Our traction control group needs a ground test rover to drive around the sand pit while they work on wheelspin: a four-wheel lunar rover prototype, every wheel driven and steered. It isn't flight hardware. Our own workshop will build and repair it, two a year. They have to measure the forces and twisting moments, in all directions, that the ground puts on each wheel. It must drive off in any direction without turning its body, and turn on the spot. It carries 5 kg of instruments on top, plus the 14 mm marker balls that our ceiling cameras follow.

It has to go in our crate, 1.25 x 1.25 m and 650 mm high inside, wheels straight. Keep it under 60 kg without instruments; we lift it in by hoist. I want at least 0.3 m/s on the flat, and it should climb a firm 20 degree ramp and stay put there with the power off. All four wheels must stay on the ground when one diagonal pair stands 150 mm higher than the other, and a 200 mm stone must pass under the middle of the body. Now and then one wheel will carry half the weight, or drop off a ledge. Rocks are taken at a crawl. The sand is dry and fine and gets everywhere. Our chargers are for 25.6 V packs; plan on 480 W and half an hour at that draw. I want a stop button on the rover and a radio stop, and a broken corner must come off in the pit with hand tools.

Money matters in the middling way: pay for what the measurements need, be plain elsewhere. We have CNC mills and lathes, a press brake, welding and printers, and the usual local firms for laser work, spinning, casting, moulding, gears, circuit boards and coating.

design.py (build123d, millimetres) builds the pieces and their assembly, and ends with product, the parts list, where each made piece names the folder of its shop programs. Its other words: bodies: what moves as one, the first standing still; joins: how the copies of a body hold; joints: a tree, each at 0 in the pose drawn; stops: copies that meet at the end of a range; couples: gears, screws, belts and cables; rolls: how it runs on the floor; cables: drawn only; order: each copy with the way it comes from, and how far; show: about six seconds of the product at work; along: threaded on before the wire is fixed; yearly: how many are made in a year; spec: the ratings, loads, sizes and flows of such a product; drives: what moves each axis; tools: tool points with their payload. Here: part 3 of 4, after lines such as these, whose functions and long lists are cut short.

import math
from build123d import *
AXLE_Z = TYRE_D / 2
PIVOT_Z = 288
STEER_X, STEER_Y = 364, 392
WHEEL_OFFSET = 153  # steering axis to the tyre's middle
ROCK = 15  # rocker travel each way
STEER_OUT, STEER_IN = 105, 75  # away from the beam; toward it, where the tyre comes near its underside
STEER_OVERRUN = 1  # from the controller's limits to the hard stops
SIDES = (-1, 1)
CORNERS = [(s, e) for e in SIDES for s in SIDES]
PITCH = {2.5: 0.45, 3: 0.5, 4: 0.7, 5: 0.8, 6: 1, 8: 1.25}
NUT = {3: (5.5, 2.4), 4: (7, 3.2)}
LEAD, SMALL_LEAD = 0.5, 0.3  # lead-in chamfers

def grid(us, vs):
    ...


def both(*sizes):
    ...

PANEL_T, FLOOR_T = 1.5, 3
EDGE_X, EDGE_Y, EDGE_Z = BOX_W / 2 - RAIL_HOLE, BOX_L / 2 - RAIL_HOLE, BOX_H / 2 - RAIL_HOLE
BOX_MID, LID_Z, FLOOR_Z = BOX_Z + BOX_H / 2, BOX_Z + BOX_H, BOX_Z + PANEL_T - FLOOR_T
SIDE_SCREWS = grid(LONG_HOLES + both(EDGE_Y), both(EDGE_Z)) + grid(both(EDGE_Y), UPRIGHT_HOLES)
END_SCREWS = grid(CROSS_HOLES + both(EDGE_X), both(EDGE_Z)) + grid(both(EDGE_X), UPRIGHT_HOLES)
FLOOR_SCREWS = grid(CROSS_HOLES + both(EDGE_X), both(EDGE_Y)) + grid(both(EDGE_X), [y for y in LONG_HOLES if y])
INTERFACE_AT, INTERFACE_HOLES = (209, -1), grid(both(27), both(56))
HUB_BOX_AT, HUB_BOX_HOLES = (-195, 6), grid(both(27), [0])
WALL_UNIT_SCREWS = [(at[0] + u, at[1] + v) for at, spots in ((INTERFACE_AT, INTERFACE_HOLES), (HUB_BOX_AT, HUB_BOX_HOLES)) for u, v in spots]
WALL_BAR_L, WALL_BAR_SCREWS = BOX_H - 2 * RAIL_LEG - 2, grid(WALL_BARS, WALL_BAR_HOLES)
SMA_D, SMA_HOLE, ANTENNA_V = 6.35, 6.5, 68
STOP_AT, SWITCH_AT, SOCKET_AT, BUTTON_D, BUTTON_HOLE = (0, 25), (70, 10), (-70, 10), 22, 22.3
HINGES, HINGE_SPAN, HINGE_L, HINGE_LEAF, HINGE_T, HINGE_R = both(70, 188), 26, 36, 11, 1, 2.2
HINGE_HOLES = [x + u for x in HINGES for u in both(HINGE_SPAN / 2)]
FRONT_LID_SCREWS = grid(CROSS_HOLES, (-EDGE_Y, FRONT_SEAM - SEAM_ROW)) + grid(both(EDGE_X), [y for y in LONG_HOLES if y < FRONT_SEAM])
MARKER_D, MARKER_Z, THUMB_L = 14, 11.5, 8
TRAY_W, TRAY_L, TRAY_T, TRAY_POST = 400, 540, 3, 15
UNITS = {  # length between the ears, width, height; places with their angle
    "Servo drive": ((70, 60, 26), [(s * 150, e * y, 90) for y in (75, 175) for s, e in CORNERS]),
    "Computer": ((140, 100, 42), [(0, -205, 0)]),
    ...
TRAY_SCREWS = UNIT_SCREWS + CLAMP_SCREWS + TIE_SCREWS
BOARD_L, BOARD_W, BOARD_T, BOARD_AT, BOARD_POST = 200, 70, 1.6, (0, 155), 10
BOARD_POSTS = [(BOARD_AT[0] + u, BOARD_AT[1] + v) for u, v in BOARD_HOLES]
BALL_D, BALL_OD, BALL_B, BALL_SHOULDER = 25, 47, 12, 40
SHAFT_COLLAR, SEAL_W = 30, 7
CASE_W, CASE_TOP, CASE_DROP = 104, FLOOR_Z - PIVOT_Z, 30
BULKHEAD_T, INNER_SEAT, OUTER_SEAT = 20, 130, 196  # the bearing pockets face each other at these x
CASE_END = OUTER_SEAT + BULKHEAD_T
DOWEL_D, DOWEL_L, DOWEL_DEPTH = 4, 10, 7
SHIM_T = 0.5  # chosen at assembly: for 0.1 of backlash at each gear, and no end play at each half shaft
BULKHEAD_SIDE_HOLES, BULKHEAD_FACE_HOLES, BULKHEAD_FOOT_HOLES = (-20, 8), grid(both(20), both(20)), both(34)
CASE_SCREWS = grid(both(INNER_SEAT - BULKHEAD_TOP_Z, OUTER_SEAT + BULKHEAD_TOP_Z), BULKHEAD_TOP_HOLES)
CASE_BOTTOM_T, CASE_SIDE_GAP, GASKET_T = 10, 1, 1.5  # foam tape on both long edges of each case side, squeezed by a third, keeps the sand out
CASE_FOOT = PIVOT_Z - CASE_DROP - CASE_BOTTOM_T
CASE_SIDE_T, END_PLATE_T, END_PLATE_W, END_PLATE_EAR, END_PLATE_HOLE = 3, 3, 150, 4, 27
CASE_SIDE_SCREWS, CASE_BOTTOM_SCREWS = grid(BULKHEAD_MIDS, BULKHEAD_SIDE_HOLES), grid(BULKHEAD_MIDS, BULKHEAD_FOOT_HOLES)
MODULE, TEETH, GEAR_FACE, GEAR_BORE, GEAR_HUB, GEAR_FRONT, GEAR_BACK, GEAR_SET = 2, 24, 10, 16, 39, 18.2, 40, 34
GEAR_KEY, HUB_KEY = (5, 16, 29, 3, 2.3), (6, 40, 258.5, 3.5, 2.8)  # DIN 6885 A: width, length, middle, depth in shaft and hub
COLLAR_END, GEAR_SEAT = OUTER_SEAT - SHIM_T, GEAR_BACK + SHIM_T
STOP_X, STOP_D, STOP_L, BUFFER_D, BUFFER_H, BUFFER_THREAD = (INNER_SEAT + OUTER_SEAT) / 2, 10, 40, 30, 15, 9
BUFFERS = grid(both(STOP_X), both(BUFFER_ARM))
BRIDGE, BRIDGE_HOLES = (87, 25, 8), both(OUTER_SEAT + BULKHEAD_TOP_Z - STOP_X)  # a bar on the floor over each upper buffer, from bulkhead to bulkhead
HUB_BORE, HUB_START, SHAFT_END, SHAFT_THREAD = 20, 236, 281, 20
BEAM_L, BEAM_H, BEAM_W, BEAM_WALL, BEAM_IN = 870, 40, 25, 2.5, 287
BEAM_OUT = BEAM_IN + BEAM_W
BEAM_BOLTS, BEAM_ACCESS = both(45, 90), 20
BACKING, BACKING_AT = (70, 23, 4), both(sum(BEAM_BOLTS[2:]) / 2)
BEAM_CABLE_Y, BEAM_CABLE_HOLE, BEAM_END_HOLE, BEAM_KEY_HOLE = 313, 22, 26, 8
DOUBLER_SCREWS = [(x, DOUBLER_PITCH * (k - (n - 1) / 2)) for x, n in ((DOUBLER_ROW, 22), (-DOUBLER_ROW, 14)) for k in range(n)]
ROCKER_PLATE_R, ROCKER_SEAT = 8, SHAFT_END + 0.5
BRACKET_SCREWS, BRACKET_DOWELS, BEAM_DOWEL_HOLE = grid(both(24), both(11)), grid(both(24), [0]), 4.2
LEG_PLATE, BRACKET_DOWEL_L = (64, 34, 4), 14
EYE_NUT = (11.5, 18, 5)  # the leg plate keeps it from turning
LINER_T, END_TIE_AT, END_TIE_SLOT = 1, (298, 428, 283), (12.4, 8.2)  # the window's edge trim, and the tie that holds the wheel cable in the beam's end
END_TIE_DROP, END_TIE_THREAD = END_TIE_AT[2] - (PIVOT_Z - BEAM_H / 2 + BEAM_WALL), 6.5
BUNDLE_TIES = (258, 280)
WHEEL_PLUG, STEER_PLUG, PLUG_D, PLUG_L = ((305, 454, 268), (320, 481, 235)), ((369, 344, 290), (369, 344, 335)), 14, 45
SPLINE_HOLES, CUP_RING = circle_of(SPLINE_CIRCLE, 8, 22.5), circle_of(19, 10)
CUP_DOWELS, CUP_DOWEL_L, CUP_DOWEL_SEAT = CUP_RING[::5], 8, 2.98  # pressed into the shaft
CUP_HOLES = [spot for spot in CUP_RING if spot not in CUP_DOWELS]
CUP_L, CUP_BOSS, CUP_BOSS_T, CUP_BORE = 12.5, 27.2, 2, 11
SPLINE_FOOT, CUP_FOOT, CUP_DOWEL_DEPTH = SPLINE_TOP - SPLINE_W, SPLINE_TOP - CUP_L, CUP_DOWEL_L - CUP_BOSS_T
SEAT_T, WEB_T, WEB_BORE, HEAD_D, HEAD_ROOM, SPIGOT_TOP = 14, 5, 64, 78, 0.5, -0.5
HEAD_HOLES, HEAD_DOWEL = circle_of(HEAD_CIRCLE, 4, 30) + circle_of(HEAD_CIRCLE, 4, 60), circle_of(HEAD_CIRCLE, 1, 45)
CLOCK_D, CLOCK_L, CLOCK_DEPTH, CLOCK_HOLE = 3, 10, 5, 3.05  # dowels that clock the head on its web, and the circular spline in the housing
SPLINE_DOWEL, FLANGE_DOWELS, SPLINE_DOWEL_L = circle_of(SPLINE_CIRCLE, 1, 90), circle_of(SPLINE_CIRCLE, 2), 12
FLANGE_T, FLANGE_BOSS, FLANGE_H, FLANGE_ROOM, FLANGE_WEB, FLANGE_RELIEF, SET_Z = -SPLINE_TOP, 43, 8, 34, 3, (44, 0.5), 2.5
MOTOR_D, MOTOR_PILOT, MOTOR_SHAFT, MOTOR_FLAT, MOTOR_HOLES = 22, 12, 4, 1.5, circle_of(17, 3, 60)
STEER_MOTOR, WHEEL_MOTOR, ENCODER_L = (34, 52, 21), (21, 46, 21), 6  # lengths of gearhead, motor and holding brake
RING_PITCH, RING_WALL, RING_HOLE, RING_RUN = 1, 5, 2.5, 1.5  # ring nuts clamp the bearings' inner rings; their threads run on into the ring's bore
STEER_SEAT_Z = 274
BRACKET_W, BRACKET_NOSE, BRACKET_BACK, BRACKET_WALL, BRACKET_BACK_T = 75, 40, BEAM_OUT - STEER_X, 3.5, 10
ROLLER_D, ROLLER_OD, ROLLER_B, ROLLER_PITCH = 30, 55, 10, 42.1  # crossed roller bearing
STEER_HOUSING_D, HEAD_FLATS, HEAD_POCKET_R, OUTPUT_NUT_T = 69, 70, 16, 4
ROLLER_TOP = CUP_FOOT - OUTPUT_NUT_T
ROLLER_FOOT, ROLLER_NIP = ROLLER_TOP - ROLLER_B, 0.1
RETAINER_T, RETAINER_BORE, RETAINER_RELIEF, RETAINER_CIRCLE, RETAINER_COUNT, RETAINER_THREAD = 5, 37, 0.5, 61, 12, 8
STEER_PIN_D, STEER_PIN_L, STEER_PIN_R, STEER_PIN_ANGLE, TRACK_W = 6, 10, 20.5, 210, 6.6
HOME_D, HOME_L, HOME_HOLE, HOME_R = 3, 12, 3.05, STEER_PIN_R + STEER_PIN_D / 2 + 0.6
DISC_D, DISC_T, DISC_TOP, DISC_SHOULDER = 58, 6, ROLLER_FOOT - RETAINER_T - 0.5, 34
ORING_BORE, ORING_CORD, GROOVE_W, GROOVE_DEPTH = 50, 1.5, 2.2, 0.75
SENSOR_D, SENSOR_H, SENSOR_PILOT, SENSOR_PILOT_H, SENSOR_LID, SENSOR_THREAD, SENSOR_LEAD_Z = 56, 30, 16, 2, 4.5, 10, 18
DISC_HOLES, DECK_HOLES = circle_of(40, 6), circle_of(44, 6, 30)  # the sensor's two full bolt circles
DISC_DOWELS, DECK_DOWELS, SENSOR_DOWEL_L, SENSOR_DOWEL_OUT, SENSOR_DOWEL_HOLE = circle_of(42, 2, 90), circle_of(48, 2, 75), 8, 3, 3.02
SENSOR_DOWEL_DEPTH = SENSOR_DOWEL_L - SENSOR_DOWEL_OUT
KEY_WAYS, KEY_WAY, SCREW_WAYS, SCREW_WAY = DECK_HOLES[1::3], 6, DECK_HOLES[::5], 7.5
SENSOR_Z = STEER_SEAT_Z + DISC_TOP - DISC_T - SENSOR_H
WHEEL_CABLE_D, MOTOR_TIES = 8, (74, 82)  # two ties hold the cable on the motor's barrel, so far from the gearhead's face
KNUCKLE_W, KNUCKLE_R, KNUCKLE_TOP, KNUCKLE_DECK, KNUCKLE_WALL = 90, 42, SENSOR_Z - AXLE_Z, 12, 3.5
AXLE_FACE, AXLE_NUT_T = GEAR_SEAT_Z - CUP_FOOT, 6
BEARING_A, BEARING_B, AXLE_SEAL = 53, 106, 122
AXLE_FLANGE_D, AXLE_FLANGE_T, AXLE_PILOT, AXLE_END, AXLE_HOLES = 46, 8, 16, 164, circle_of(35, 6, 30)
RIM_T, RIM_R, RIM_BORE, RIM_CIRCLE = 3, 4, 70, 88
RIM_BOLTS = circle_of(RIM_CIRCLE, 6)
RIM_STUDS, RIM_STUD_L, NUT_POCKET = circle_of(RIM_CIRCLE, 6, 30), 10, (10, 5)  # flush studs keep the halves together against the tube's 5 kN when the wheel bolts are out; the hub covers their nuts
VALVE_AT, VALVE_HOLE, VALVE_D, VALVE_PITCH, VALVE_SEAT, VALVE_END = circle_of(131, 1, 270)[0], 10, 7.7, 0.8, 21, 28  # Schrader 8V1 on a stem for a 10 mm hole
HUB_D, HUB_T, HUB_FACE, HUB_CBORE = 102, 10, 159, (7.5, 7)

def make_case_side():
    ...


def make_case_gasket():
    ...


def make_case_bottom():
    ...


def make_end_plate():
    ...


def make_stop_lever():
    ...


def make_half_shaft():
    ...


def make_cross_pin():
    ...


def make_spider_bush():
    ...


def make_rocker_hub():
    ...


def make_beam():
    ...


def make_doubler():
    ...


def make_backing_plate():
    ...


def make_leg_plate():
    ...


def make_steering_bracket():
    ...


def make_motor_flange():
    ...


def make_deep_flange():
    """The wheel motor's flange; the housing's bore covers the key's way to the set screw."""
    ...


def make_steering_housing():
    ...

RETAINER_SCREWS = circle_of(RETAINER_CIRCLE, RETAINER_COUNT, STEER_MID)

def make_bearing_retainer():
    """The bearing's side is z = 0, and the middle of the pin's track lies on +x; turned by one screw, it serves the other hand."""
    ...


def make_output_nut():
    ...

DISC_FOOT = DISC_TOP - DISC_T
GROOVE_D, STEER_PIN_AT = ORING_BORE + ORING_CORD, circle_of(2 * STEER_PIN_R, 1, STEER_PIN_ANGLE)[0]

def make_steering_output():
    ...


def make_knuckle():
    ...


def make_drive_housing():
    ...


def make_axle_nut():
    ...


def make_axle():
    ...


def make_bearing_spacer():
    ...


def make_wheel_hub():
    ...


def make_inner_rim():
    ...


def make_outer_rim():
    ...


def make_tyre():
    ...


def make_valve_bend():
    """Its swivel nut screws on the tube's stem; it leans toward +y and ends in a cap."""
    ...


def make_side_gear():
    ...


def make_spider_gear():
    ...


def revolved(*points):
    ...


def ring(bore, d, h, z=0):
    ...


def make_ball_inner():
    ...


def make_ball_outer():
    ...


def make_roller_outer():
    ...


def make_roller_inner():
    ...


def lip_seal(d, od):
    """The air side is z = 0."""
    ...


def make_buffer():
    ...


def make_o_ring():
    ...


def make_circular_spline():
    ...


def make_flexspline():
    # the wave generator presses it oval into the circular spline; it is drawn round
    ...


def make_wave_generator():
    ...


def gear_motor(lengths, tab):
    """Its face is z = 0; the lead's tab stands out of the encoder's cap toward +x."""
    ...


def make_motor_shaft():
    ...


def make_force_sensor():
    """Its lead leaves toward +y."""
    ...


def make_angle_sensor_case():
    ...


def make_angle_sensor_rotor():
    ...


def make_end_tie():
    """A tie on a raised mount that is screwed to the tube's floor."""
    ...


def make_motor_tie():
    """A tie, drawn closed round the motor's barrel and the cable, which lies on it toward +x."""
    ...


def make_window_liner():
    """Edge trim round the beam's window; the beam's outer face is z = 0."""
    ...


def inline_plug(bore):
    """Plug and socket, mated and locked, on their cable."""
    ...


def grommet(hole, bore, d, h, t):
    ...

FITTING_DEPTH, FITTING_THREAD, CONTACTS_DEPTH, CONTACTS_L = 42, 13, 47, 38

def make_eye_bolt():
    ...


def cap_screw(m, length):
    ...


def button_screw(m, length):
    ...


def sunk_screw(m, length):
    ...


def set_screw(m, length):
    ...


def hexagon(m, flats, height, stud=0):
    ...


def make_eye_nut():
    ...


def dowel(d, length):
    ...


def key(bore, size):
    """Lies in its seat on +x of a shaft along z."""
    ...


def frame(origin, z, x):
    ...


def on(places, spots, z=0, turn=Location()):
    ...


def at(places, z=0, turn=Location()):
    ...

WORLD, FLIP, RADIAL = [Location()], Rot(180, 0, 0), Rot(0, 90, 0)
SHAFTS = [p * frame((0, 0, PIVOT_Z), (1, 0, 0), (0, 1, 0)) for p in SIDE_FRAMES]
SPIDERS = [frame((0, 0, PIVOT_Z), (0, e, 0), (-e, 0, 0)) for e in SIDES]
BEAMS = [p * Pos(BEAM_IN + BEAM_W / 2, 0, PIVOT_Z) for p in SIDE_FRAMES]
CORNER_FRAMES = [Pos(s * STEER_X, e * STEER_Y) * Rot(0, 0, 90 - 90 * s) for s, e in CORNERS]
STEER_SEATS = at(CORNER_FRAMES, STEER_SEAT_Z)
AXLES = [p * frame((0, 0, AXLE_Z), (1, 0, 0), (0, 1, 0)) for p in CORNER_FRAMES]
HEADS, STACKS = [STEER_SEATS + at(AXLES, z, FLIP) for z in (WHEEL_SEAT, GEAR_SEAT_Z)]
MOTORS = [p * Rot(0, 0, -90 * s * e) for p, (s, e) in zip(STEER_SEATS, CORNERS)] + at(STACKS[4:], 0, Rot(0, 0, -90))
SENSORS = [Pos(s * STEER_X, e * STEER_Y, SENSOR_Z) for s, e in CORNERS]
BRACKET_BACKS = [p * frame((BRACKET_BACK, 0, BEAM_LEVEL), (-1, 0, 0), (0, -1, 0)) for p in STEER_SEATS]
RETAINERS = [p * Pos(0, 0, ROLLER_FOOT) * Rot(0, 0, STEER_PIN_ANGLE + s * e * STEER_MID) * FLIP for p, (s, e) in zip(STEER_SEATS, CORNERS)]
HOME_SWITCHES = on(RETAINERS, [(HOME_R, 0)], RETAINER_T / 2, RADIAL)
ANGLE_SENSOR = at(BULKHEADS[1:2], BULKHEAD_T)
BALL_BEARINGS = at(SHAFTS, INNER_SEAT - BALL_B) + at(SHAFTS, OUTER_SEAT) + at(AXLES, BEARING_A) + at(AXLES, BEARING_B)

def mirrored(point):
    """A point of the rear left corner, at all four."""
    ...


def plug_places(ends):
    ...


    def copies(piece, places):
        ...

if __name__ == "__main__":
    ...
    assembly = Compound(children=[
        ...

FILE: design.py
        *copies(cap_screw(5, 20), on(WORLD, CASE_SCREWS, FLOOR_Z + FLOOR_T + BRIDGE[2])),  # Case screw
        *copies(make_case_side(), at(SPIDERS, CASE_W / 2)),  # Case side
        *copies(button_screw(4, 10), on(SPIDERS, CASE_SIDE_SCREWS, CASE_W / 2 + CASE_SIDE_T)),  # Case side screw
        *copies(make_case_gasket(), [place for y, tip in ((CASE_TOP - CASE_SIDE_GAP, -90), (CASE_SIDE_GAP - CASE_DROP, 90)) for place in on(SPIDERS, [(0, y)], (CASE_W + CASE_SIDE_T) / 2, Rot(tip, 0, 0))]),  # Case gasket
        *copies(make_case_bottom(), at(WORLD, CASE_FOOT)),  # Case bottom
        *copies(button_screw(4, 16), on(WORLD, CASE_BOTTOM_SCREWS, CASE_FOOT, FLIP)),  # Case bottom screw
        *copies(make_end_plate(), at(SHAFTS, CASE_END)),  # End plate
        *copies(button_screw(4, 10), on(SHAFTS, BULKHEAD_FACE_HOLES, CASE_END + END_PLATE_T)),  # End plate screw
        *copies(make_buffer(), on(WORLD, BUFFERS, FLOOR_Z) + on(WORLD, BUFFERS, CASE_FOOT + CASE_BOTTOM_T, FLIP)),  # Buffer
        *copies(button_screw(4, 16), on(WORLD, BUFFERS, FLOOR_Z + FLOOR_T + BRIDGE[2])),  # Bridge screw
        *copies(button_screw(4, 16), on(WORLD, BUFFERS, CASE_FOOT, FLIP)),  # Buffer screw
        *copies(make_ball_outer(), BALL_BEARINGS),  # Ball bearing outer ring
        *copies(make_ball_inner(), BALL_BEARINGS),  # Ball bearing inner ring
        *copies(lip_seal(BALL_D, BALL_SHOULDER), at(SHAFTS, CASE_END, FLIP)),  # Pivot seal
        *copies(make_half_shaft(), SHAFTS),  # Half shaft
        *copies(make_stop_lever(), at(SHAFTS, STOP_X)),  # Stop lever
        *copies(dowel(STOP_D, STOP_L), on(SHAFTS, [(0, -STOP_L / 2)], STOP_X, Rot(-90, 0, 0))),  # Stop pin
        *copies(ring(BALL_D, 35, SHIM_T), at(SHAFTS, COLLAR_END)),  # Bearing shim
        *copies(ring(GEAR_BORE, 22, SHIM_T), at(SHAFTS + SPIDERS, GEAR_BACK)),  # Gear shim
        *copies(key(GEAR_BORE, GEAR_KEY), SHAFTS),  # Gear key
        *copies(make_side_gear(), SHAFTS),  # Side gear
        *copies(set_screw(5, 8), on(SHAFTS, [(GEAR_BORE / 2 - GEAR_KEY[3] + GEAR_KEY[0] + 8, 0)], GEAR_SET, RADIAL)),  # Gear set screw
        *copies(make_cross_pin(), SPIDERS[:1]),  # Cross pin
        *copies(ring(5.3, 15, 1.2), at(SPIDERS, CASE_W / 2 + CASE_SIDE_T)),  # Cross pin washer
        *copies(cap_screw(5, 12), at(SPIDERS, CASE_W / 2 + CASE_SIDE_T + 1.2)),  # Cross pin screw
        *copies(make_spider_gear(), at(SPIDERS, 0, Rot(0, 0, 180 / TEETH))),  # Spider gear
        *copies(make_spider_bush(), SPIDERS),  # Spider bush
        *copies(make_angle_sensor_case(), ANGLE_SENSOR),  # Angle sensor case
        *copies(make_angle_sensor_rotor(), ANGLE_SENSOR),  # Angle sensor rotor
        *copies(cap_screw(4, 16), on(ANGLE_SENSOR, BULKHEAD_FACE_HOLES[::3], 9)),  # Angle sensor screw
        *copies(set_screw(4, 5), on(ANGLE_SENSOR, [(BALL_D / 2 + 5, 0)], 13, RADIAL)),  # Rotor set screw
        *copies(key(HUB_BORE, HUB_KEY), SHAFTS),  # Hub key
        *copies(make_rocker_hub(), SHAFTS),  # Rocker hub
        *copies(ring(8.4, 24, 2), at(SHAFTS, ROCKER_SEAT)),  # Shaft end washer
        *copies(cap_screw(8, 20), at(SHAFTS, ROCKER_SEAT + 2)),  # Shaft end screw
        *copies(make_beam(), BEAMS),  # Beam
        *copies(make_doubler(), at(BEAMS, BEAM_H / 2 - BEAM_WALL)),  # Doubler
        *copies(sunk_screw(2.5, 8), on(BEAMS, DOUBLER_SCREWS, BEAM_H / 2)),  # Doubler screw
        *copies(make_backing_plate(), on(SHAFTS, grid(BACKING_AT, [0]), BEAM_IN + BEAM_WALL)),  # Backing plate
        *copies(cap_screw(6, 16), on(SHAFTS, grid(BEAM_BOLTS, [0]), BEAM_IN + BEAM_WALL + BACKING[2])),  # Beam screw
        *copies(make_window_liner(), at(SHAFTS, BEAM_OUT)),  # Window liner
        *copies(grommet(BEAM_CABLE_HOLE, 17, 27, 2, BEAM_WALL), on(SHAFTS, grid(both(BEAM_CABLE_Y), [0]), BEAM_OUT)),  # Beam grommet
        *copies(make_end_tie(), [frame(p, (0, -1, 0), (1, 0, 0)) for p in mirrored(END_TIE_AT)]),  # End tie
        *copies(sunk_screw(3, 8), [Pos(p.X, p.Y, PIVOT_Z - BEAM_H / 2) * FLIP for p in mirrored(END_TIE_AT)]),  # End tie screw
        *copies(inline_plug(11), plug_places(WHEEL_PLUG)),  # Wheel plug
        *copies(inline_plug(10), plug_places(STEER_PLUG)),  # Steering plug
        *copies(make_eye_bolt(), on(CORNER_FRAMES, [(BRACKET_BACK - BEAM_W / 2, 0)], PIVOT_Z + BEAM_H / 2)),  # Eye bolt
        *copies(make_eye_nut(), on(CORNER_FRAMES, [(BRACKET_BACK - BEAM_W / 2, 0)], PIVOT_Z + BEAM_H / 2 - BEAM_WALL, FLIP)),  # Eye nut
        *copies(make_steering_bracket(), STEER_SEATS),  # Steering bracket
        *copies(dowel(DOWEL_D, BRACKET_DOWEL_L), on(BRACKET_BACKS, BRACKET_DOWELS, BEAM_WALL + LEG_PLATE[2] - LEAD - BRACKET_DOWEL_L)),  # Bracket dowel
        *copies(make_leg_plate(), at(BRACKET_BACKS, BEAM_WALL)),  # Leg plate
        *copies(cap_screw(4, 16), on(BRACKET_BACKS, BRACKET_SCREWS, BEAM_WALL + LEG_PLATE[2])),  # Bracket screw
        *copies(make_motor_flange(), MOTORS[:4]),  # Motor flange
        *copies(make_deep_flange(), MOTORS[4:]),  # Deep flange
        *copies(set_screw(4, 4), on(MOTORS[:4], [(FLANGE_BOSS / 2 - 0.2, 0)], SET_Z, RADIAL)),  # Flange plug
        *copies(gear_motor(STEER_MOTOR, 1.5), at(MOTORS[:4], FLANGE_H)),  # Steering motor
        *copies(make_motor_shaft(), at(MOTORS[:4], FLANGE_H)),  # Steering motor shaft
        *copies(gear_motor(WHEEL_MOTOR, WHEEL_CABLE_D), at(MOTORS[4:], FLANGE_H)),  # Wheel motor
        *copies(make_motor_shaft(), at(MOTORS[4:], FLANGE_H)),  # Wheel motor shaft
        *copies(make_motor_tie(), [p * Pos(0, 0, FLANGE_H + z) for p in MOTORS[4:] for z in MOTOR_TIES]),  # Motor tie
        *copies(cap_screw(2.5, 6), on(MOTORS, MOTOR_HOLES, FLANGE_H - FLANGE_WEB, FLIP)),  # Motor screw
        *copies(make_wave_generator(), MOTORS),  # Wave generator
        *copies(set_screw(3, 4), on(MOTORS, [(MOTOR_FLAT + 4, 0)], SET_Z, RADIAL)),  # Generator set screw
        *copies(make_circular_spline(), STACKS),  # Circular spline
        *copies(dowel(CLOCK_D, SPLINE_DOWEL_L), on(STACKS, SPLINE_DOWEL, SPLINE_FOOT - CLOCK_DEPTH)),  # Spline dowel
        *copies(cap_screw(3, 14), on(HEADS[:4], SPLINE_HOLES)),  # Spline screw
        *copies(cap_screw(3, 35), on(HEADS[4:], SPLINE_HOLES)),  # Long spline screw
        *copies(dowel(CLOCK_D, CLOCK_L), on(HEADS, HEAD_DOWEL, -WEB_T - CLOCK_DEPTH)),  # Housing dowel
        *copies(cap_screw(3, 10), on(HEADS, HEAD_HOLES)),  # Housing screw
        *copies(make_flexspline(), STACKS),  # Flexspline
        *copies(dowel(CLOCK_D, CUP_DOWEL_L), on(STACKS, CUP_DOWELS, CUP_FOOT - CUP_DOWEL_DEPTH)),  # Cup dowel
        *copies(cap_screw(3, 8), on(STACKS, CUP_HOLES, CUP_FOOT + CUP_BOSS_T)),  # Cup screw
        *copies(make_steering_housing(), STEER_SEATS),  # Steering housing
        *copies(make_roller_outer(), at(STEER_SEATS, ROLLER_FOOT)),  # Crossed roller outer ring
        *copies(make_roller_inner(), at(STEER_SEATS, ROLLER_FOOT)),  # Crossed roller inner ring
        *copies(make_bearing_retainer(), RETAINERS),  # Bearing retainer
        *copies(dowel(HOME_D, HOME_L), HOME_SWITCHES),  # Home switch
        *copies(sunk_screw(3, 12), on(RETAINERS, RETAINER_SCREWS, RETAINER_T)),  # Retainer screw
        *copies(make_steering_output(), STEER_SEATS),  # Steering output
        *copies(make_output_nut(), at(STEER_SEATS, ROLLER_TOP)),  # Output nut
        *copies(dowel(STEER_PIN_D, STEER_PIN_L), on(STEER_SEATS, [STEER_PIN_AT], DISC_FOOT + 0.5)),  # Steering pin
        *copies(make_o_ring(), at(STEER_SEATS, (DISC_TOP - GROOVE_DEPTH + ROLLER_FOOT - RETAINER_T) / 2)),  # Steering O-ring
        *copies(dowel(CLOCK_D, SENSOR_DOWEL_L), on(STEER_SEATS, DISC_DOWELS[:1], DISC_FOOT - SENSOR_DOWEL_OUT)),  # Output dowel
        *copies(dowel(CLOCK_D, SENSOR_DOWEL_L), on(CORNER_FRAMES, DECK_DOWELS[:1], SENSOR_Z - SENSOR_DOWEL_DEPTH)),  # Knuckle dowel
        *copies(cap_screw(4, 10), on(SENSORS, DISC_HOLES, SENSOR_H - SENSOR_LID, FLIP)),  # Output screw
        *copies(make_force_sensor(), SENSORS),  # Force sensor
        *copies(cap_screw(4, 20), on(CORNER_FRAMES, DECK_HOLES, SENSOR_Z - KNUCKLE_DECK, FLIP)),  # Sensor screw
        *copies(make_knuckle(), AXLES),  # Knuckle
        *copies(make_drive_housing(), AXLES),  # Drive housing
        *copies(make_bearing_spacer(), at(AXLES, BEARING_A + BALL_B)),  # Bearing spacer
        *copies(lip_seal(SHAFT_COLLAR, BALL_OD), at(AXLES, AXLE_SEAL + SEAL_W, FLIP)),  # Axle seal
        *copies(make_axle(), AXLES),  # Axle
        *copies(make_axle_nut(), at(AXLES, BEARING_A - AXLE_NUT_T)),  # Axle nut
        *copies(make_wheel_hub(), AXLES),  # Wheel hub
        *copies(cap_screw(4, 20), on(AXLES, AXLE_HOLES, HUB_FACE - HUB_CBORE[1])),  # Hub screw
        *copies(make_inner_rim(), at(AXLES, WHEEL_OFFSET, FLIP)),  # Inner rim
        *copies(make_outer_rim(), at(AXLES, WHEEL_OFFSET)),  # Outer rim
        *copies(make_tyre(), at(AXLES, WHEEL_OFFSET)),  # Tyre
        *copies(make_valve_bend(), on(AXLES, [VALVE_AT], WHEEL_OFFSET + VALVE_SEAT)),  # Valve bend
        *copies(revolved((0, 0), (2, 0), (2, RIM_STUD_L, 0.4), (0, RIM_STUD_L)), on(AXLES, RIM_STUDS, WHEEL_OFFSET + RIM_T, FLIP)),  # Rim stud
        *copies(hexagon(4, *NUT[4]), on(AXLES, RIM_STUDS, WHEEL_OFFSET - RIM_T, FLIP)),  # Rim nut
        *copies(cap_screw(6, 16), on(AXLES, RIM_BOLTS, WHEEL_OFFSET + RIM_T)),  # Wheel bolt
    ])


# ---- the product
SIDE_NAMES, END_NAMES = {-1: "right", 1: "left"}, {-1: "front", 1: "rear"}
CORNER_NAMES = [f"{END_NAMES[e]} {SIDE_NAMES[s]}" for s, e in CORNERS]
RATIO = 100  # of the strain wave sets

def n(piece, k=0, count=1):
    """The names of the k-th lot of `count` copies."""
    return [f"{piece}-{k * count + i + 1}" for i in range(count)]


def span(piece, first, count):
    return [f"{piece}-{first + i + 1}" for i in range(count)]


def made(name, material, finish):
    return {name: {"folder": name.lower().replace(" ", "_"), "material": material, "finish": finish}}


def bought(what, material, finish, grams, threads=(), **more):
    return {"bought": what, "material": material, "finish": finish, "grams": grams, **({"threads": list(threads)} if threads else {}), **more}


def thread(male, m, start, end, pitch=None):
    return {"male": male, "d": m, "pitch": pitch or PITCH[m], "from": list(start), "to": list(end)}


def tapped_holes(m, spots, z0, z1):
    return [thread(False, m, (*spot, z0), (*spot, z1)) for spot in spots]


def stud(m, length, pitch=None):
    return [thread(True, m, (0, 0, 0), (0, 0, -length), pitch)]


def module(what, finish, grams, threads=()):
    return bought(what, "aluminium", finish, grams, threads)


SHEET, BILLET, SATIN, BRIGHT, BLACK = "aluminium 5052-H32", "aluminium 6061-T6", "#b9b7ae anodised aluminium", "anodised aluminium", "#1f1f21 anodised aluminium"
REDUCER = "strain wave reducer, flat cup component set 17 with Oldham hub, 100 to 1, 16 N m, 37 repeated peak, 71 in a collision"
STEERING_MOTOR = "brushless planetary gear motor 22 mm, 24 V 25 W, 19 to 1, with encoder and power-off holding brake (8 mN m, coil 24 V 2.5 W)"
DRIVE_MOTOR = "brushless planetary gear motor 22 mm, 24 V 90 W, 5.4 to 1, with encoder and power-off holding brake (50 mN m, coil 24 V 2.5 W)"
CROSSED_ROLLER = "crossed roller bearing 30 x 55 x 10, split outer ring, 8.36 kN"
ANGLE_UNIT = "hollow shaft absolute encoder, bore 25, 14 bit, 5 V"
EMERGENCY_STOP = "latching red mushroom switch for emergency stop, 22 mm, head 30, 2 NC"  # its head is drawn in one with its collar
PANEL_THREAD = stud(BUTTON_D, FITTING_THREAD, 1.5)
pieces = {}
for names, material, finish in (
        (("Long rail", "Cross rail", "Hatch rail", "Upright rail"), "aluminium 6063-T6", BRIGHT),
        (("Side wall", "Front wall", "Rear wall", "Front lid", "Middle lid", "Hatch", "Floor", "Case side"), SHEET, SATIN),
        (("Tray", "Battery clamp", "End plate", "Inner rim", "Outer rim"), SHEET, BRIGHT),
        (("Corner block", "Lid bar", "Wall bar", "Bulkhead", "Case bottom", "Stop lever", "Doubler", "Steering bracket", "Motor flange", "Deep flange", "Steering housing", "Knuckle",
          "Drive housing", "Bearing spacer", "Wheel hub"), BILLET, BRIGHT),
        (("Rocker hub",), "aluminium 7075-T6", BRIGHT),
        (("Steering output",), "aluminium 7075-T6", "aluminium"),
        (("Beam",), BILLET, BLACK),  # beside a leg plate its wall bears 120 MPa with half the rover on one wheel, 220 in a drop
        (("Bearing retainer", "Leg plate"), "steel C45", "blackened steel"),
        (("Half shaft", "Cross pin", "Axle", "Buffer bridge"), "alloy steel 42CrMo4", "nickel"),
        (("Backing plate",), "stainless steel 304", "stainless steel"),
        (("Output nut", "Axle nut"), "stainless steel 303", "stainless steel"),
        (("Spider bush",), "phosphor bronze", "bronze"),
        (("Power board",), "FR4", "green plastic")):
    for name in names:
        pieces |= made(name, material, finish)
for shaft, nut, m, face, seat, t in (("Steering output", "Output nut", ROLLER_D, CUP_FOOT, ROLLER_TOP - RING_RUN, OUTPUT_NUT_T), ("Axle", "Axle nut", BALL_D, AXLE_FACE, BEARING_A + RING_RUN, AXLE_NUT_T)):
    pieces[shaft]["threads"] = [thread(True, m, (0, 0, face), (0, 0, seat), RING_PITCH)]
    pieces[nut]["threads"] = [thread(False, m, (0, 0, 0), (0, 0, t), RING_PITCH)]
# every screw and ring nut of the drives, the differential and the beams, and every set screw and plug, goes in with medium thread locker
# the box's screwed panels are bedded in a non-setting sealant
for finish, standards in {
        "stainless steel": {  # A2-70
            "ISO7380 M3x6": ("Wall screw", "Lid screw", "Hinge screw", "Wall unit screw", "Wall bar screw", "Board screw", "Instrument screw"), "ISO7380 M3x8": ("Floor screw",), "ISO7380 M4x8": ("Post screw",),
            "ISO7380 M4x10": ("Case side screw", "End plate screw"), "ISO7380 M4x16": ("Case bottom screw", "Buffer screw", "Bridge screw"), "ISO10642 M2.5x8": ("Doubler screw",),
            "ISO4762 M2.5x6": ("Motor screw",), "ISO4762 M3x6": ("Tray screw",), "ISO4762 M3x10": ("Housing screw",), "ISO4762 M3x14": ("Spline screw",), "ISO4762 M3x35": ("Long spline screw",),
            "ISO4762 M4x16": ("Angle sensor screw",), "ISO4762 M4x20": ("Hub screw",), "ISO4762 M5x12": ("Cross pin screw",), "ISO4762 M5x20": ("Case screw",),
            "ISO4762 M8x20": ("Shaft end screw",), "ISO4026 M4x4": ("Flange plug",), "ISO4032 M3": ("Lid nut",), "ISO4032 M4": ("Rim nut",), "CLINCH M3": ("Hatch nut",), "STUD M4x10": ("Rim stud",),
            "ISO10642 M3x8": ("End tie screw",), "ISO2338 4x10": ("Case dowel",), "ISO2338 4x14": ("Bracket dowel",), "ISO2338 3x8": ("Output dowel", "Knuckle dowel"),
            "ISO2338 3x10": ("Housing dowel",), "ISO2338 3x12": ("Spline dowel",)},
        "zinc steel": {"ISO4762 M4x16": ("Bracket screw",), "ISO4762 M6x16": ("Beam screw",)},  # class 12.9, zinc flake, drawn to 5 kN and 15 kN
        "blackened steel": {  # class 12.9, 10.9 if countersunk, and 45H for the set screws
            "ISO4762 M3x8": ("Cup screw",), "ISO10642 M3x12": ("Retainer screw",), "ISO4762 M4x10": ("Output screw",), "ISO4762 M4x20": ("Sensor screw",), "ISO4762 M6x16": ("Wheel bolt",),
            "ISO4026 M3x4": ("Generator set screw",), "ISO4026 M4x5": ("Rotor set screw",), "ISO4026 M5x8": ("Gear set screw",)}}.items():
    pieces |= {name: {"bought": standard, "finish": finish} for standard, names in standards.items() for name in names}
pieces |= {
    "Ball bearing outer ring": {"bought": "BEARING 6005"},
    "Ball bearing inner ring": {"bought": "BEARING 6005"},
    "Steering O-ring": {"bought": "ORING 50x1.5", "material": "rubber NBR"},
    "Crossed roller outer ring": bought(CROSSED_ROLLER, "bearing steel", "ground steel", 71),
    "Crossed roller inner ring": bought(CROSSED_ROLLER, "bearing steel", "ground steel", 49),
    "Pivot seal": bought("rotary shaft seal 25 x 40 x 7, type AS, nbr", "rubber", "black rubber", 12),
    "Axle seal": bought("rotary shaft seal 30 x 47 x 7, type AS, nbr", "rubber", "black rubber", 16),
    "Circular spline": bought(REDUCER, "cast iron", "grey steel", 48),
    "Flexspline": bought(REDUCER, "alloy steel", "bright steel", 16),
    "Wave generator": bought(REDUCER, "bearing steel", "bright steel", 40, [thread(False, 3, (MOTOR_SHAFT / 2, 0, SET_Z), (5.5, 0, SET_Z))]),
    "Steering motor": bought(STEERING_MOTOR, "stainless steel", "#b8ab98 steel", 220, tapped_holes(2.5, MOTOR_HOLES, 0, 5)),
    "Steering motor shaft": bought(STEERING_MOTOR, "steel", "steel", 3),
    "Wheel motor": bought(DRIVE_MOTOR, "stainless steel", "#b8ab98 steel", 220, tapped_holes(2.5, MOTOR_HOLES, 0, 5)),
    "Wheel motor shaft": bought(DRIVE_MOTOR, "steel", "steel", 3),
    "Force sensor": bought("six-axis force and torque sensor, 56 x 30, range 2.8 kN and 120 N m on all axes, overload 5 times the range, 5 V", "stainless steel", "#c4b8a8 steel", 300,
                           tapped_holes(4, DECK_HOLES, 0, SENSOR_THREAD)),
    "Home switch": bought("inductive proximity switch, plain barrel 3 x 12, reach 1 mm, 12 V", "stainless steel", "stainless steel", 0.5),
    "Stop pin": bought("hardened dowel pin 10 m6 x 40, steel, ISO 8734", "steel", "ground steel", 24),
    "Steering pin": bought("hardened dowel pin 6 m6 x 10, steel, ISO 8734", "steel", "ground steel", 2.2),
    "Cup dowel": bought("hardened dowel pin 3 m6 x 8, steel, ISO 8734", "steel", "ground steel", 0.4),
    "Case gasket": bought("self-adhesive closed-cell EPDM foam tape 3 x 1.5, 432 long", "foam", "grey foam", 0.3),
    "Hatch side tape": bought("self-adhesive closed-cell EPDM foam tape 4 x 2, 149 long", "foam", "grey foam", 0.2),
    "Hatch cross tape": bought("self-adhesive closed-cell EPDM foam tape 4 x 2, 410 long", "foam", "grey foam", 0.4),
    "Grommet plug": bought("closed-cell EPDM foam plug 28 x 9, slit to six holes for the leads", "foam", "grey foam", 0.6, flexible=True),
    "Bearing shim": bought("shim ring 25 x 35 x 0.5, steel, DIN 988", "steel", "steel", 1.8),
    "Gear shim": bought("shim ring 16 x 22 x 0.5, steel, DIN 988", "steel", "steel", 0.7),
    # tyre and inner tube are drawn as one piece
    "Tyre": bought("pneumatic tyre 290 x 90 with inner tube and valve, for a 6 inch two-part rim, 100 kg", "rubber", "#3c3d3f rubber", 1500,
                   [thread(True, VALVE_D, (*VALVE_AT, VALVE_END), (*VALVE_AT, VALVE_SEAT), VALVE_PITCH)]),
    "Valve bend": bought("angled tyre valve extension, Schrader 8V1, with swivel nut and cap", "brass", "black paint", 8, [thread(False, VALVE_D, (0, 0, 0.5), (0, 0, VALVE_END - VALVE_SEAT), VALVE_PITCH)]),
    "Side gear": bought("mitre gear, module 2, 24 teeth, bore 16 H7 with keyway and set screw, hardened", "steel C45", "blackened steel", 186,
                        [thread(False, 5, (GEAR_BORE / 2 + GEAR_KEY[4], 0, GEAR_SET), (GEAR_HUB / 2, 0, GEAR_SET))]),
    "Spider gear": bought("mitre gear, module 2, 24 teeth, bore 16 H7, hardened", "steel C45", "blackened steel", 190),
    "Gear key": bought("parallel key DIN6885 A 5 x 5 x 16", "steel C45", "steel", 3),
    "Hub key": bought("parallel key DIN6885 A 6 x 6 x 40", "steel C45", "steel", 11),
    "Cross pin washer": bought("large washer ISO7093 M5, 15 x 1.2", "steel", "zinc steel", 1.5),
    "Shaft end washer": bought("large washer ISO7093 M8, 24 x 2", "steel", "zinc steel", 6),
    "Buffer": bought("polyurethane bump stop 30 x 15, 95 Shore A, 5 kN, with a steel insert M4", "TPU", "black rubber", 17, tapped_holes(4, [(0, 0)], 0, -BUFFER_THREAD)),
    "Angle sensor case": bought(ANGLE_UNIT, "aluminium", BLACK, 35),
    "Angle sensor rotor": bought(ANGLE_UNIT, "aluminium", "aluminium", 22, [thread(False, 4, (BALL_D / 2, 0, 13), (17.5, 0, 13))]),
    "Eye bolt": bought("eye bolt M5, 40 kg, stainless A2", "stainless steel", "stainless steel", 10, stud(5, 10)),
    "Eye nut": bought("channel nut M5, 11.5 x 18 x 5, stainless A2", "stainless steel", "stainless steel", 7.3, tapped_holes(5, [(0, 0)], 0, EYE_NUT[2])),
    "Hinge fixed leaf": bought("flat butt hinge 36 x 22", "stainless steel", "stainless steel", 5),
    "Hinge moving leaf": bought("flat butt hinge 36 x 22", "stainless steel", "stainless steel", 3.5),
    "Thumb screw": bought("knurled thumb screw M3 x 8, with collar, head 8 x 9", "stainless steel", "stainless steel", 3, stud(3, THUMB_L)),
    "Marker": bought("motion capture marker, ball 14 on a base with an M3 stud", "plastic", "light grey plastic", 3, stud(3, 6)),
    "Lid plug": bought("rubber grommet, blind, for a 16 mm hole, 1.5 mm panel", "rubber", "black rubber", 1.5, flexible=True),
    "Front cap": bought("rubber grommet, blind, for a 35 mm hole, 1.5 mm panel", "rubber", "black rubber", 6, flexible=True),
    "Grommet": bought("rubber grommet for a 35 mm hole, 35 x 28, 1.5 mm panel", "rubber", "black rubber", 5, flexible=True),
    "Floor grommet": bought("rubber grommet for a 10 mm hole, 10 x 6, 3 mm panel", "rubber", "black rubber", 0.6, flexible=True),
    "Beam grommet": bought("rubber grommet for a 22 mm hole, 22 x 17, 2.5 mm panel", "rubber", "black rubber", 2, flexible=True),
    "Window liner": bought("self-adhesive rubber edge trim for 2.5 mm sheet, 140 long", "rubber", "black rubber", 1, flexible=True),
    "Long antenna": bought("elbow antenna 2.4 and 5 GHz on an SMA bulkhead socket", "plastic", "black plastic", 14, stud(SMA_D, 8, 0.7)),
    "Short antenna": bought("elbow antenna 920 MHz on an SMA bulkhead socket", "plastic", "black plastic", 9, stud(SMA_D, 8, 0.7)),
    "White antenna": bought("elbow antenna 2.4 GHz on an SMA bulkhead socket", "plastic", "white plastic", 9, stud(SMA_D, 8, 0.7)),
    "Antenna nut": bought("SMA panel nut 1/4-36", "brass", "brass", 0.5, [thread(False, SMA_D, (0, 0, 0), (0, 0, 2), 0.7)]),
    "Stop button": bought(EMERGENCY_STOP, "pa6", "red plastic", 23, PANEL_THREAD),
    "Stop contacts": bought(EMERGENCY_STOP, "pa6", "grey plastic", 28),
    "Main switch": bought("battery isolator switch 22 mm, 48 V 50 A", "pa6", "black plastic", 70, PANEL_THREAD),
    "Charging socket": bought("capped circular charging socket 22 mm, 2 poles, 10 A", "pa6", "black plastic", 25, PANEL_THREAD),
    "Panel nut": bought("panel nut M22 x 1.5", "pa6", "grey plastic", 3, [thread(False, BUTTON_D, (0, 0, 0), (0, 0, 5), 1.5)]),
    "Tray post": bought("brass spacer post M4 x 15, tapped through", "brass", "brass", 4, tapped_holes(4, [(0, 0)], 0, TRAY_POST)),
    "Board post": bought("brass board post M3 x 10 with a stud", "brass", "brass", 2, stud(3, 6) + tapped_holes(3, [(0, 0)], BOARD_POST, 2)),
    "Battery": bought("lithium iron phosphate battery 25.6 V 16 Ah, 40 A, with protection circuit and thermistor", "abs", "dark blue plastic", 3700),
    "Battery pad": bought("self-adhesive EPDM foam strip 150 x 25 x 4.5", "foam", "black foam", 2.5),
    "Cable tie": bought("nylon tie 4.8 wide, 220 N, on a raised screw mount for M3", "pa6", "black plastic", 4),
    "Bundle tie": bought("nylon cable tie 4.8 wide, 220 N", "pa6", "black plastic", 0.6, flexible=True),
    "End tie": bought("nylon tie 4.8 wide, 220 N, on a raised mount with a brass thread M3", "pa6", "black plastic", 1.8, [thread(False, 3, (0, -END_TIE_DROP, 0), (0, END_TIE_THREAD - END_TIE_DROP, 0))]),
    "Motor tie": bought("heat-stabilised nylon cable tie 4.8 wide, 220 N, for 125 C", "pa6", "black plastic", 0.6, flexible=True),
    "Wheel plug": bought("keyed inline plug and socket, 14 across, 3 poles of 8 A and 14 signals, IP65", "pa6", "black plastic", 18),
    "Steering plug": bought("keyed inline plug and socket, 14 across, 3 poles of 4 A and 14 signals, IP65", "pa6", "black plastic", 18),
    "Servo drive": module("CAN servo drive for a brushless motor with encoder, with enable and home inputs and a clamped 24 V 0.5 A brake output, 50 V, 5 A, 15 A peak", BLACK, 150),
    "Computer": module("fanless real-time computer with CAN, radio link and two relay contacts of 2 A, 12 V 15 W", "dark grey paint", 750),
    "Inertial unit": module("inertial measurement unit, 5 V", "orange paint", 55),
    "Converter": module("DC-DC converter 24 V to 12 V, 60 W", BRIGHT, 110),
    "Contactor": module("DC contactor 48 V 50 A with a mirror contact, coil 24 V 3 W", "black plastic", 190),
    "Main fuse": module("covered fuse holder with a 40 A bolt-down fuse and a 10 A charging tap", "black plastic", 45),
    "Radio": module("wireless LAN bridge, 12 V 5 W", "light grey paint", 140),
    "Stop receiver": module("radio stop receiver 920 MHz with a 2 A relay, 12 V 1 W", "yellow plastic", 70),
    "Shunt regulator": module("shunt regulator 31 V, 25 W, 300 W peak", BRIGHT, 90),
    "Sensor interface": module("two-channel force sensor interface with CAN, 12 V 3 W", BRIGHT, 220, tapped_holes(3, INTERFACE_HOLES, 0, 7)),
    "Bus hub": module("CAN and 12 V distribution box", "grey plastic", 60, tapped_holes(3, HUB_BOX_HOLES, 0, 7)),
}


def cup(j):
    """What turns with the output of drive stack j."""
    return lots(j, "Flexspline", ("Cup dowel", len(CUP_DOWELS)), ("Cup screw", len(CUP_HOLES)))


def spline_screws(j):
    return n("Spline screw", j, 8) if j < 4 else n("Long spline screw", j - 4, 8)


def stator(j):
    """What stands still in drive stack j: the motor first, then its flange."""
    motor = lots(j, "Steering motor", "Motor flange", "Flange plug") if j < 4 else lots(j - 4, "Wheel motor", "Deep flange")
    return motor + spline_screws(j) + lots(j, ("Motor screw", 3), "Circular spline", "Spline dowel", "Housing dowel", ("Housing screw", 8))


def rotor(j):
    return (n("Steering motor shaft", j) if j < 4 else n("Wheel motor shaft", j - 4)) + n("Wave generator", j) + n("Generator set screw", j)


def rings(which, *numbers):
    return [f"Ball bearing {which} ring-{i + 1}" for i in numbers]


def lots(k, *kinds):
    return [name for kind in kinds for name in (n(kind, k) if isinstance(kind, str) else n(kind[0], k, kind[1]))]


def put(names, way=(0, 0, 1), travel=40, **more):
    return {"put": names, "from": list(way), "travel": travel, **more}


def group(name, *steps):
    return {"group": name, "steps": list(steps)}


def way(place, local):
    """A direction of a placed piece, in the product's frame."""
    return [round(v, 6) for v in (place * Pos(*local)).position - place.position]


def back(v):
    return [-c for c in v]


def motor_steps(j):
    (motor, flange, *_), shaft, up, side = stator(j), rotor(j)[0], way(MOTORS[j], (0, 0, 1)), way(MOTORS[j], (1, 0, 0))
    return group(f"motor {j + 1}", {"put": [flange]}, put([motor, shaft], up, 45), put(n("Motor screw", j, 3), back(up), 25), put(n("Wave generator", j), back(up), 25),
                 put(n("Generator set screw", j), side, 35), *[put(n("Flange plug", j), side, 20)] * (j < 4))


def reducer_steps(j):
    up = way(STACKS[j], (0, 0, 1))
    return [put(lots(j, "Spline dowel", "Housing dowel", ("Cup dowel", len(CUP_DOWELS))), up, 60), put(n("Flexspline", j), up, 60), put(n("Cup screw", j, len(CUP_HOLES)), up, 60),
            put(n("Circular spline", j), up, 60), put([f"@motor {j + 1}"], up, 70), put(spline_screws(j), up, 130)]


SKINS = {  # each panel's screws: their kind, how many of it come before, their spots, the lines of the frame, and the panel's outside
    "floor": ("Floor screw", 0, FLOOR_SCREWS, (EDGE_X, EDGE_Y), (0, 0, -1)),
    **{f"side wall {i + 1}": ("Wall screw", i * len(SIDE_SCREWS), SIDE_SCREWS, (EDGE_Y, EDGE_Z), (s, 0, 0)) for i, s in enumerate(SIDES)},
    **{f"{END_NAMES[e]} wall": ("Wall screw", 2 * len(SIDE_SCREWS) + i * len(END_SCREWS), END_SCREWS, (EDGE_X, EDGE_Z), (0, e, 0)) for i, e in enumerate(SIDES)}}


def screw_down(skin, *zones):
    """Drives a panel's screws along some of its edges, such as (0, 1), and at some of its corners, such as (-1, 1)."""
    kind, first, spots, lines, outside = SKINS[skin]
    return put([f"{kind}-{first + k + 1}" for k, spot in enumerate(spots) if tuple(int(c / line) for c, line in zip(spot, lines)) in zones], outside)


def framed(skin, *members):
    """Each rail or block in turn is laid on the panel's inside, with the panel's edge in its rebate, and screwed fast."""
    return [step for names, zone in members for step in (put(names, back(SKINS[skin][-1])), screw_down(skin, zone))]


def bearing(i):
    return rings("outer", i) + rings("inner", i)


X, Y, Z = (1, 0, 0), (0, 1, 0), (0, 0, 1)
bodies, joints, couples, drives, stops, joins, order = {"body": []}, [], [], [], [], [], []
for i, s in enumerate(SIDES):
    rocker, out, spider = f"{SIDE_NAMES[s]} rocker", (s, 0, 0), f"{END_NAMES[s]} spider"
    bodies[rocker] = rings("inner", i, i + 2) + lots(i, "Half shaft", "Stop lever", "Stop pin", "Bearing shim", "Gear shim", "Gear key", "Side gear", "Gear set screw", "Hub key", "Rocker hub",
                                                    "Shaft end washer", "Shaft end screw", "Beam", "Doubler", ("Doubler screw", len(DOUBLER_SCREWS)), ("Backing plate", 2), ("Beam screw", 4),
                                                    "Window liner", ("Beam grommet", 2)) + (n("Angle sensor rotor") + n("Rotor set screw")) * i
    bodies[spider] = lots(i, "Spider gear", "Spider bush") + n("Gear shim", i + 2)
    # no motor: uneven ground turns the rockers, and the differential keeps the box at their mean
    joints += [{"name": rocker, "type": "hinge", "on": "body", "moves": rocker, "at": [s * OUTER_SEAT, 0, PIVOT_Z], "axis": X, "range": [-ROCK, ROCK], "holds_by": "load"},
               {"name": spider, "type": "hinge", "on": "body", "moves": spider, "at": [0, s * GEAR_BACK, PIVOT_Z], "axis": Y}]
    # CASE_DOWELS run along each case side from its own left, so the two sides count the bulkheads from opposite ends
    dowels = [[f"Case dowel-{8 * side + 2 * (place if side == 0 else 3 - place) + k + 1}" for side in (0, 1) for k in (0, 1)] for place in ((1, 0), (2, 3))[i]]
    joins += [[*n("Stop pin", i), *n("Half shaft", i), "press"], [*n("Pivot seal", i), *n("Bulkhead", i + 2), "press"]]
    joins += [[pin, *n("Bulkhead", b), "press"] for b, pins in zip((i, i + 2), dowels) for pin in pins]
    order += [group(f"half axle {i + 1}", {"put": n("Half shaft", i)}, put(n("Stop lever", i), back(out), 170), put(n("Stop pin", i), Z, 50), put(n("Bearing shim", i), out, 100),
                    put(bearing(i), back(out), 130), put(bearing(i + 2), out, 100),
                    put(n("Bulkhead", i), back(out), 130), put(n("Bulkhead", i + 2), out, 100), put(n("Pivot seal", i), out, 90),
                    put(dowels[0][:2] + dowels[1][:2], back(Y), 15), put(dowels[0][2:] + dowels[1][2:], Y, 15),
                    *[put(n("Angle sensor case") + n("Angle sensor rotor"), back(out), 110), put(n("Angle sensor screw", 0, 2), back(out)), put(n("Rotor set screw"), back(Y))] * i,
                    put(n("Gear shim", i), back(out)), put(n("Gear key", i), (0, s, 0), 15), put(n("Side gear", i), back(out)), put(n("Gear set screw", i), (0, s, 0), 20)),
              group(f"spider {i + 1}", {"put": n("Spider bush", i)}, put(n("Gear shim", i + 2), (0, -s, 0)), put(n("Spider gear", i), (0, -s, 0)))]
couples += [{"follows": "front spider", "drive": "right rocker", "ratio": -1, "between": ["Spider gear-1", "Side gear-1"]},
            {"follows": "rear spider", "drive": "right rocker", "ratio": 1, "between": ["Spider gear-2", "Side gear-1"]},
            {"follows": "left rocker", "drive": "front spider", "ratio": 1, "between": ["Side gear-2", "Spider gear-1"]}]
stops += [{"joint": "right rocker", "at": e * ROCK, "between": ["Stop lever-1", f"Buffer-{k}"]} for i, e in enumerate(SIDES) for k in (i + 1, 6 - i)]

# the differential is stacked on its front side plate, whose holes take the cross pin and the bulkheads' dowels; both stop levers lie level as the gears go into mesh; then the box goes on it
order += [group("floor", {"put": n("Floor")}, put(n("Buffer bridge", 0, 4)), put(n("Buffer", 0, 4), back(Z)), put(n("Bridge screw", 0, 4)), put(n("Floor grommet")), put(n("Tray post", 0, 6)),
                put(n("Post screw", 0, 6), back(Z)),
                *framed("floor", *[member for i, s in enumerate(SIDES) for member in ((n("Long rail", i), (s, 0)), (n("Cross rail", i), (0, s)))],
                        *[(n("Corner block", k), corner) for k, corner in enumerate(CORNERS)])),
          group("cross pin", {"put": n("Cross pin")}, put(["@spider 1"], back(Y), 60)),
          {"put": n("Case side")}, put(["@cross pin"], Y), put(["@half axle 1"], Y, 120), put(["@half axle 2"], Y, 120), put(["@spider 2"], Y, 60), put(n("Case side", 1), Y)]
for i, s in enumerate(SIDES):
    order += [put(n("Case side screw", i, 8), (0, s, 0)), put(n("Cross pin washer", i), (0, s, 0)), put(n("Cross pin screw", i), (0, s, 0))]
order += [put(n("Case gasket", 0, 2), Z, 20), put(n("Case gasket", 1, 2), back(Z), 20)]
joins += [[tape, *n("Case side", k % 2), "glue"] for k, tape in enumerate(n("Case gasket", 0, 4))]
for i, s in enumerate(SIDES):
    order += [put(n("End plate", i), (s, 0, 0), 80), put(n("End plate screw", i, 4), (s, 0, 0))]
order += [group("case bottom", {"put": n("Case bottom")}, put(n("Buffer", 1, 4)), put(n("Buffer screw", 0, 4), back(Z))), put(["@case bottom"], back(Z)),
          put(n("Case bottom screw", 0, 8), back(Z)), put(["@floor"], Z, 60), put(n("Case screw", 0, 8)), put(n("Tray")), put(n("Post screw", 1, 6)), put(n("Floor grommet", 1)),
          put(n("Battery pad", 0, 2)), put(n("Battery"), Z, 90), put(n("Battery clamp", 0, 4) + n("Cable tie", 0, 2), Z, 90), put([name for kind, (_, places) in UNITS.items() for name in n(kind, 0, len(places))], Z, 90),
          put(n("Tray screw", 0, len(TRAY_SCREWS)), Z, 90), put(n("Board post", 0, len(BOARD_POSTS)), Z, 90), put(n("Power board"), Z, 90), put(n("Board screw", 0, len(BOARD_POSTS)), Z, 90)]
joins += [[nut, "Hatch rail-1", "press"] for nut in n("Hatch nut", 0, 3)]
joins += [["Hatch side tape-1", "Long rail-3", "glue"], ["Hatch side tape-2", "Long rail-4", "glue"], ["Hatch cross tape-1", "Lid bar-2", "glue"], ["Hatch cross tape-2", "Hatch rail-1", "glue"]]
# each wall takes its share of the frame on the bench, and goes on the floor's frame as one stiff panel: no rail or block is ever left loose
for i, s in enumerate(SIDES):
    out, wall = (s, 0, 0), f"side wall {i + 1}"
    posts = [member for k, e in zip((i, i + 2), SIDES) for member in ((n("Corner block", k + 4), (e, 1)), (n("Upright rail", k), (e, 0)))]
    order += [group(wall, {"put": n("Side wall", i)}, *framed(wall, (n("Long rail", i + 2), (0, 1)), *posts), put(lots(i, "Sensor interface", "Bus hub", ("Wall bar", 2)), back(out)),
                    put(lots(i, ("Wall unit screw", len(WALL_UNIT_SCREWS)), ("Wall bar screw", len(WALL_BAR_SCREWS))), out), put(n("Grommet", i), out), put(n("Grommet plug", i), out)),
              put([f"@{wall}"], out, 50), screw_down(wall, *grid(both(0, 1), [-1]))]
    joins += [[*n("Grommet", i), *n("Side wall", i), "snap"], [*n("Grommet plug", i), *n("Grommet", i), "press"]]
joins += [[pad, "Tray-1", "glue"] for pad in n("Battery pad", 0, 2)]
joins += [["Front cap-1", "Front wall-1", "snap"], ["Floor grommet-1", "Floor-1", "snap"], ["Floor grommet-2", "Tray-1", "snap"]] + [[plug, "Front lid-1", "snap"] for plug in n("Lid plug", 0, 3)]
order += [group("hatch rail", {"put": n("Hatch rail")}, put(n("Hatch nut", 0, 3), back(Z), 20))]
for e, sheet, member in zip(SIDES, ("Front wall", "Rear wall"), (n("Cross rail", 2), ["@hatch rail"])):
    wall = f"{END_NAMES[e]} wall"
    order += [group(wall, {"put": n(sheet)}, *framed(wall, (member, (0, 1)))), put([f"@{wall}"], (0, e, 0)), screw_down(wall, (0, -1), *grid(SIDES, both(0, 1)))]
order += [put(n("Front cap"), back(Y)),
          put(n("Long antenna", 0, 2) + n("Short antenna") + n("White antenna", 0, 2) + lots(0, "Stop button", "Main switch", "Charging socket"), Y, 50),
          {"put": n("Antenna nut", 0, 5), "path": [[0, -22, 0], [0, 0, 60]]}, {"put": n("Panel nut", 0, 3), "path": [[0, -45, 0], [0, 0, 130]]},
          {"put": n("Stop contacts"), "path": [[0, -10, 0], [0, 0, 130]]}]

# the beams
for i, s in enumerate(SIDES):
    out = (s, 0, 0)
    order += [put(n("Hub key", i), (0, s, 0), 15), put(n("Rocker hub", i), out, 60), put(n("Shaft end washer", i), out), put(n("Shaft end screw", i), out),
              group(f"beam {i + 1}", {"put": n("Beam", i)}, put(n("Doubler", i), Y, 680), put(n("Doubler screw", i, len(DOUBLER_SCREWS))),
                    put(lots(i, "Window liner", ("Beam grommet", 2)), out, 20)),
              put([f"@beam {i + 1}"], out), *[put([backing], (0, s * e, 0), BEAM_L / 2) for backing, e in zip(n("Backing plate", i, 2), SIDES)], put(n("Beam screw", i, 4), out, 50)]
    joins += [[*n("Window liner", i), *n("Beam", i), "glue"]] + [[eye, *n("Beam", i), "snap"] for eye in n("Beam grommet", i, 2)]

# the corners
for k, ((s, e), name) in enumerate(zip(CORNERS, CORNER_NAMES)):
    rocker, out, w, a, b = f"{SIDE_NAMES[s]} rocker", (s, 0, 0), k + 4, k + 4, k + 8
    knuckle, steering, wheel = f"{name} knuckle", f"{name} steering", f"{name} wheel"
    bodies[rocker] += stator(k) + lots(k, "Eye bolt", "Eye nut", "End tie", "End tie screw", "Wheel plug", "Steering plug", "Steering bracket", ("Bracket dowel", 2), "Leg plate", ("Bracket screw", 4),
                                       "Steering housing", "Crossed roller outer ring", "Bearing retainer", "Home switch", ("Retainer screw", RETAINER_COUNT))
    bodies[knuckle] = cup(k) + stator(w) + rings("outer", a, b) + lots(k, "Crossed roller inner ring", "Steering output", "Output nut", "Steering pin", "Steering O-ring", ("Output screw", 6),
                                                                       "Output dowel", "Force sensor", "Knuckle dowel", ("Sensor screw", 6), "Knuckle", "Drive housing", "Axle seal", ("Motor tie", 2))
    bodies[wheel] = cup(w) + rings("inner", a, b) + lots(k, "Axle", "Axle nut", "Bearing spacer", "Wheel hub", ("Hub screw", 6), "Inner rim", "Outer rim", ("Rim stud", 6), ("Rim nut", 6),
                                                         "Tyre", "Valve bend", ("Wheel bolt", 6))
    travel = sorted(s * e * angle for angle in (-STEER_IN - STEER_OVERRUN, STEER_OUT + STEER_OVERRUN))
    stops += [{"joint": steering, "at": angle, "between": lots(k, "Steering pin", "Bearing retainer")} for angle in travel]
    joints += [{"name": steering, "type": "hinge", "on": rocker, "moves": knuckle, "at": [s * STEER_X, e * STEER_Y, STEER_SEAT_Z + ROLLER_FOOT], "axis": Z, "range": travel},
               {"name": wheel, "type": "hinge", "on": knuckle, "moves": wheel, "at": [s * (STEER_X + BEARING_B), e * STEER_Y, AXLE_Z], "axis": X}]
    # steering: 23 mN m x 19 x 100 at 46 % is 20 N m, held to the reducer's 16 and 37; wheel: 45 mN m x 5.4 x 100 at 55 %, twice that at 6.6 A
    for j, joint, carrier, axis, rating in ((k, steering, rocker, Z, (16, 37, 30)), (w, wheel, knuckle, X, (13, 26, 150))):
        bodies[f"{joint} input"] = rotor(j)
        joints += [{"name": f"{joint} input", "type": "hinge", "on": carrier, "moves": f"{joint} input", "at": list(STACKS[j].position), "axis": axis}]
        couples += [{"follows": f"{joint} input", "drive": joint, "ratio": -RATIO, "between": n("Wave generator", j) + n("Flexspline", j), "unit": True}]
        drives += [{"joint": joint, "by": [stator(j)[0], rotor(j)[0]], **dict(zip(("rated", "peak", "speed"), rating)), "brake": True}]
    joins += [[pin, *n("Steering bracket", k), "press"] for pin in n("Bracket dowel", k, 2)] + [[*n("Axle seal", k), *n("Drive housing", k), "press"]]
    joins += [[*n(pin, j), *n(housing, k), "press"] for j, housing in ((k, "Steering housing"), (w, "Drive housing")) for pin in ("Spline dowel", "Housing dowel")]
    joins += [[pin, *n(shaft, k), "press"] for j, shaft in ((k, "Steering output"), (w, "Axle")) for pin in n("Cup dowel", j, len(CUP_DOWELS))]
    joins += [[*lots(k, *pair), "press"] for pair in (("Steering pin", "Steering output"), ("Output dowel", "Steering output"), ("Knuckle dowel", "Knuckle"))]
    joins += [[band, *n("Wheel motor", k), "tie"] for band in n("Motor tie", k, 2)]
    joins += [[*lots(k, "Home switch", "Bearing retainer"), "glue"]] + [[pin, *n("Outer rim", k), "press"] for pin in n("Rim stud", k, 6)]
    # both actuators are built and run as closed units; bracket, force sensor and knuckle then join them
    keyed = [screw for screw, spot in zip(n("Sensor screw", k, 6), DECK_HOLES) if spot in KEY_WAYS]
    order += [motor_steps(k), motor_steps(w),
              group(f"output {k + 1}", {"put": n("Steering output", k)}, put(lots(k, "Steering pin", "Steering O-ring")), put(n("Output dowel", k), back(Z))),
              group(f"knuckle {k + 1}", {"put": n("Knuckle", k)}, put(n("Knuckle dowel", k))),
              group(f"steering actuator {k + 1}", {"put": n("Steering housing", k)}, put(lots(k, "Crossed roller outer ring", "Crossed roller inner ring"), back(Z)),
                    put(n("Bearing retainer", k), back(Z)), put(n("Retainer screw", k, RETAINER_COUNT), back(Z)), put(n("Home switch", k), way(HOME_SWITCHES[k], Z), 20),
                    put([f"@output {k + 1}"], back(Z)), put(n("Output nut", k)), *reducer_steps(k)),
              group(f"wheel actuator {k + 1}", {"put": n("Drive housing", k)}, put(bearing(b), out), put(n("Axle seal", k), out), put(n("Axle", k), out, 120),
                    put(n("Bearing spacer", k), back(out), 100), put(bearing(a), back(out)), put(n("Axle nut", k), back(out)), *reducer_steps(w)),
              group(f"corner {k + 1}", {"put": n("Steering bracket", k)}, put(n("Bracket dowel", k, 2), back(out)), put([f"@steering actuator {k + 1}"], back(Z), 130), put(n("Housing screw", k, 8), Z, 130),
                    put(n("Force sensor", k), back(Z)), put(n("Output screw", k, 6), back(Z), 50), put([f"@knuckle {k + 1}"], back(Z)),
                    put([screw for screw in n("Sensor screw", k, 6) if screw not in keyed], back(Z), 115), {"put": keyed, "path": [[0, 0, -22], [-45 * s, 0, 0]]},
                    put([f"@wheel actuator {k + 1}"], out, 110), put(n("Housing screw", w, 8), back(out), 110)),
              put([f"@corner {k + 1}"], out, 150), {"put": n("Leg plate", k), "path": [[-5 * s, 0, 0], [0, 85 * e, 0]]}, put(n("Bracket screw", k, 4), back(out), 45),
              {"put": n("Eye nut", k), "path": [[-4 * s, 0, 0], [0, 60 * e, 0]]}, put(n("Eye bolt", k)), put(n("End tie", k), (0, e, 0), 20), put(n("End tie screw", k), back(Z), 20),
              group(f"outer rim {k + 1}", {"put": n("Outer rim", k)}, put(n("Rim stud", k, 6), out, 50)),
              group(f"wheel {k + 1}", {"put": n("Tyre", k)}, put(n("Inner rim", k), back(out), 60), put([f"@outer rim {k + 1}"], out, 60), put(n("Rim nut", k, 6), back(out), 60),
                    put(n("Valve bend", k), out), put(n("Wheel hub", k), back(out), 70), put(n("Wheel bolt", k, 6), out, 70)),
              put([f"@wheel {k + 1}"], out, 80), put(n("Hub screw", k, 6), out, 70), put(lots(k, "Wheel plug", "Steering plug"), Z, 110)]
order += [{"put": n("Bundle tie", 0, 2 * len(BUNDLE_TIES)) + n("Motor tie", 0, 4 * len(MOTOR_TIES)), "in_place": "tied"}]

# the lid: the middle panel carries both bars and the hatch, and lifts off over the battery
HINGE_COUNT, LEAF_SCREWS, FRONT_SCREWS = len(HINGES), len(HINGE_HOLES), len(FRONT_LID_SCREWS)
leaves = n("Hinge fixed leaf", 0, HINGE_COUNT) + n("Hinge moving leaf", 0, HINGE_COUNT)
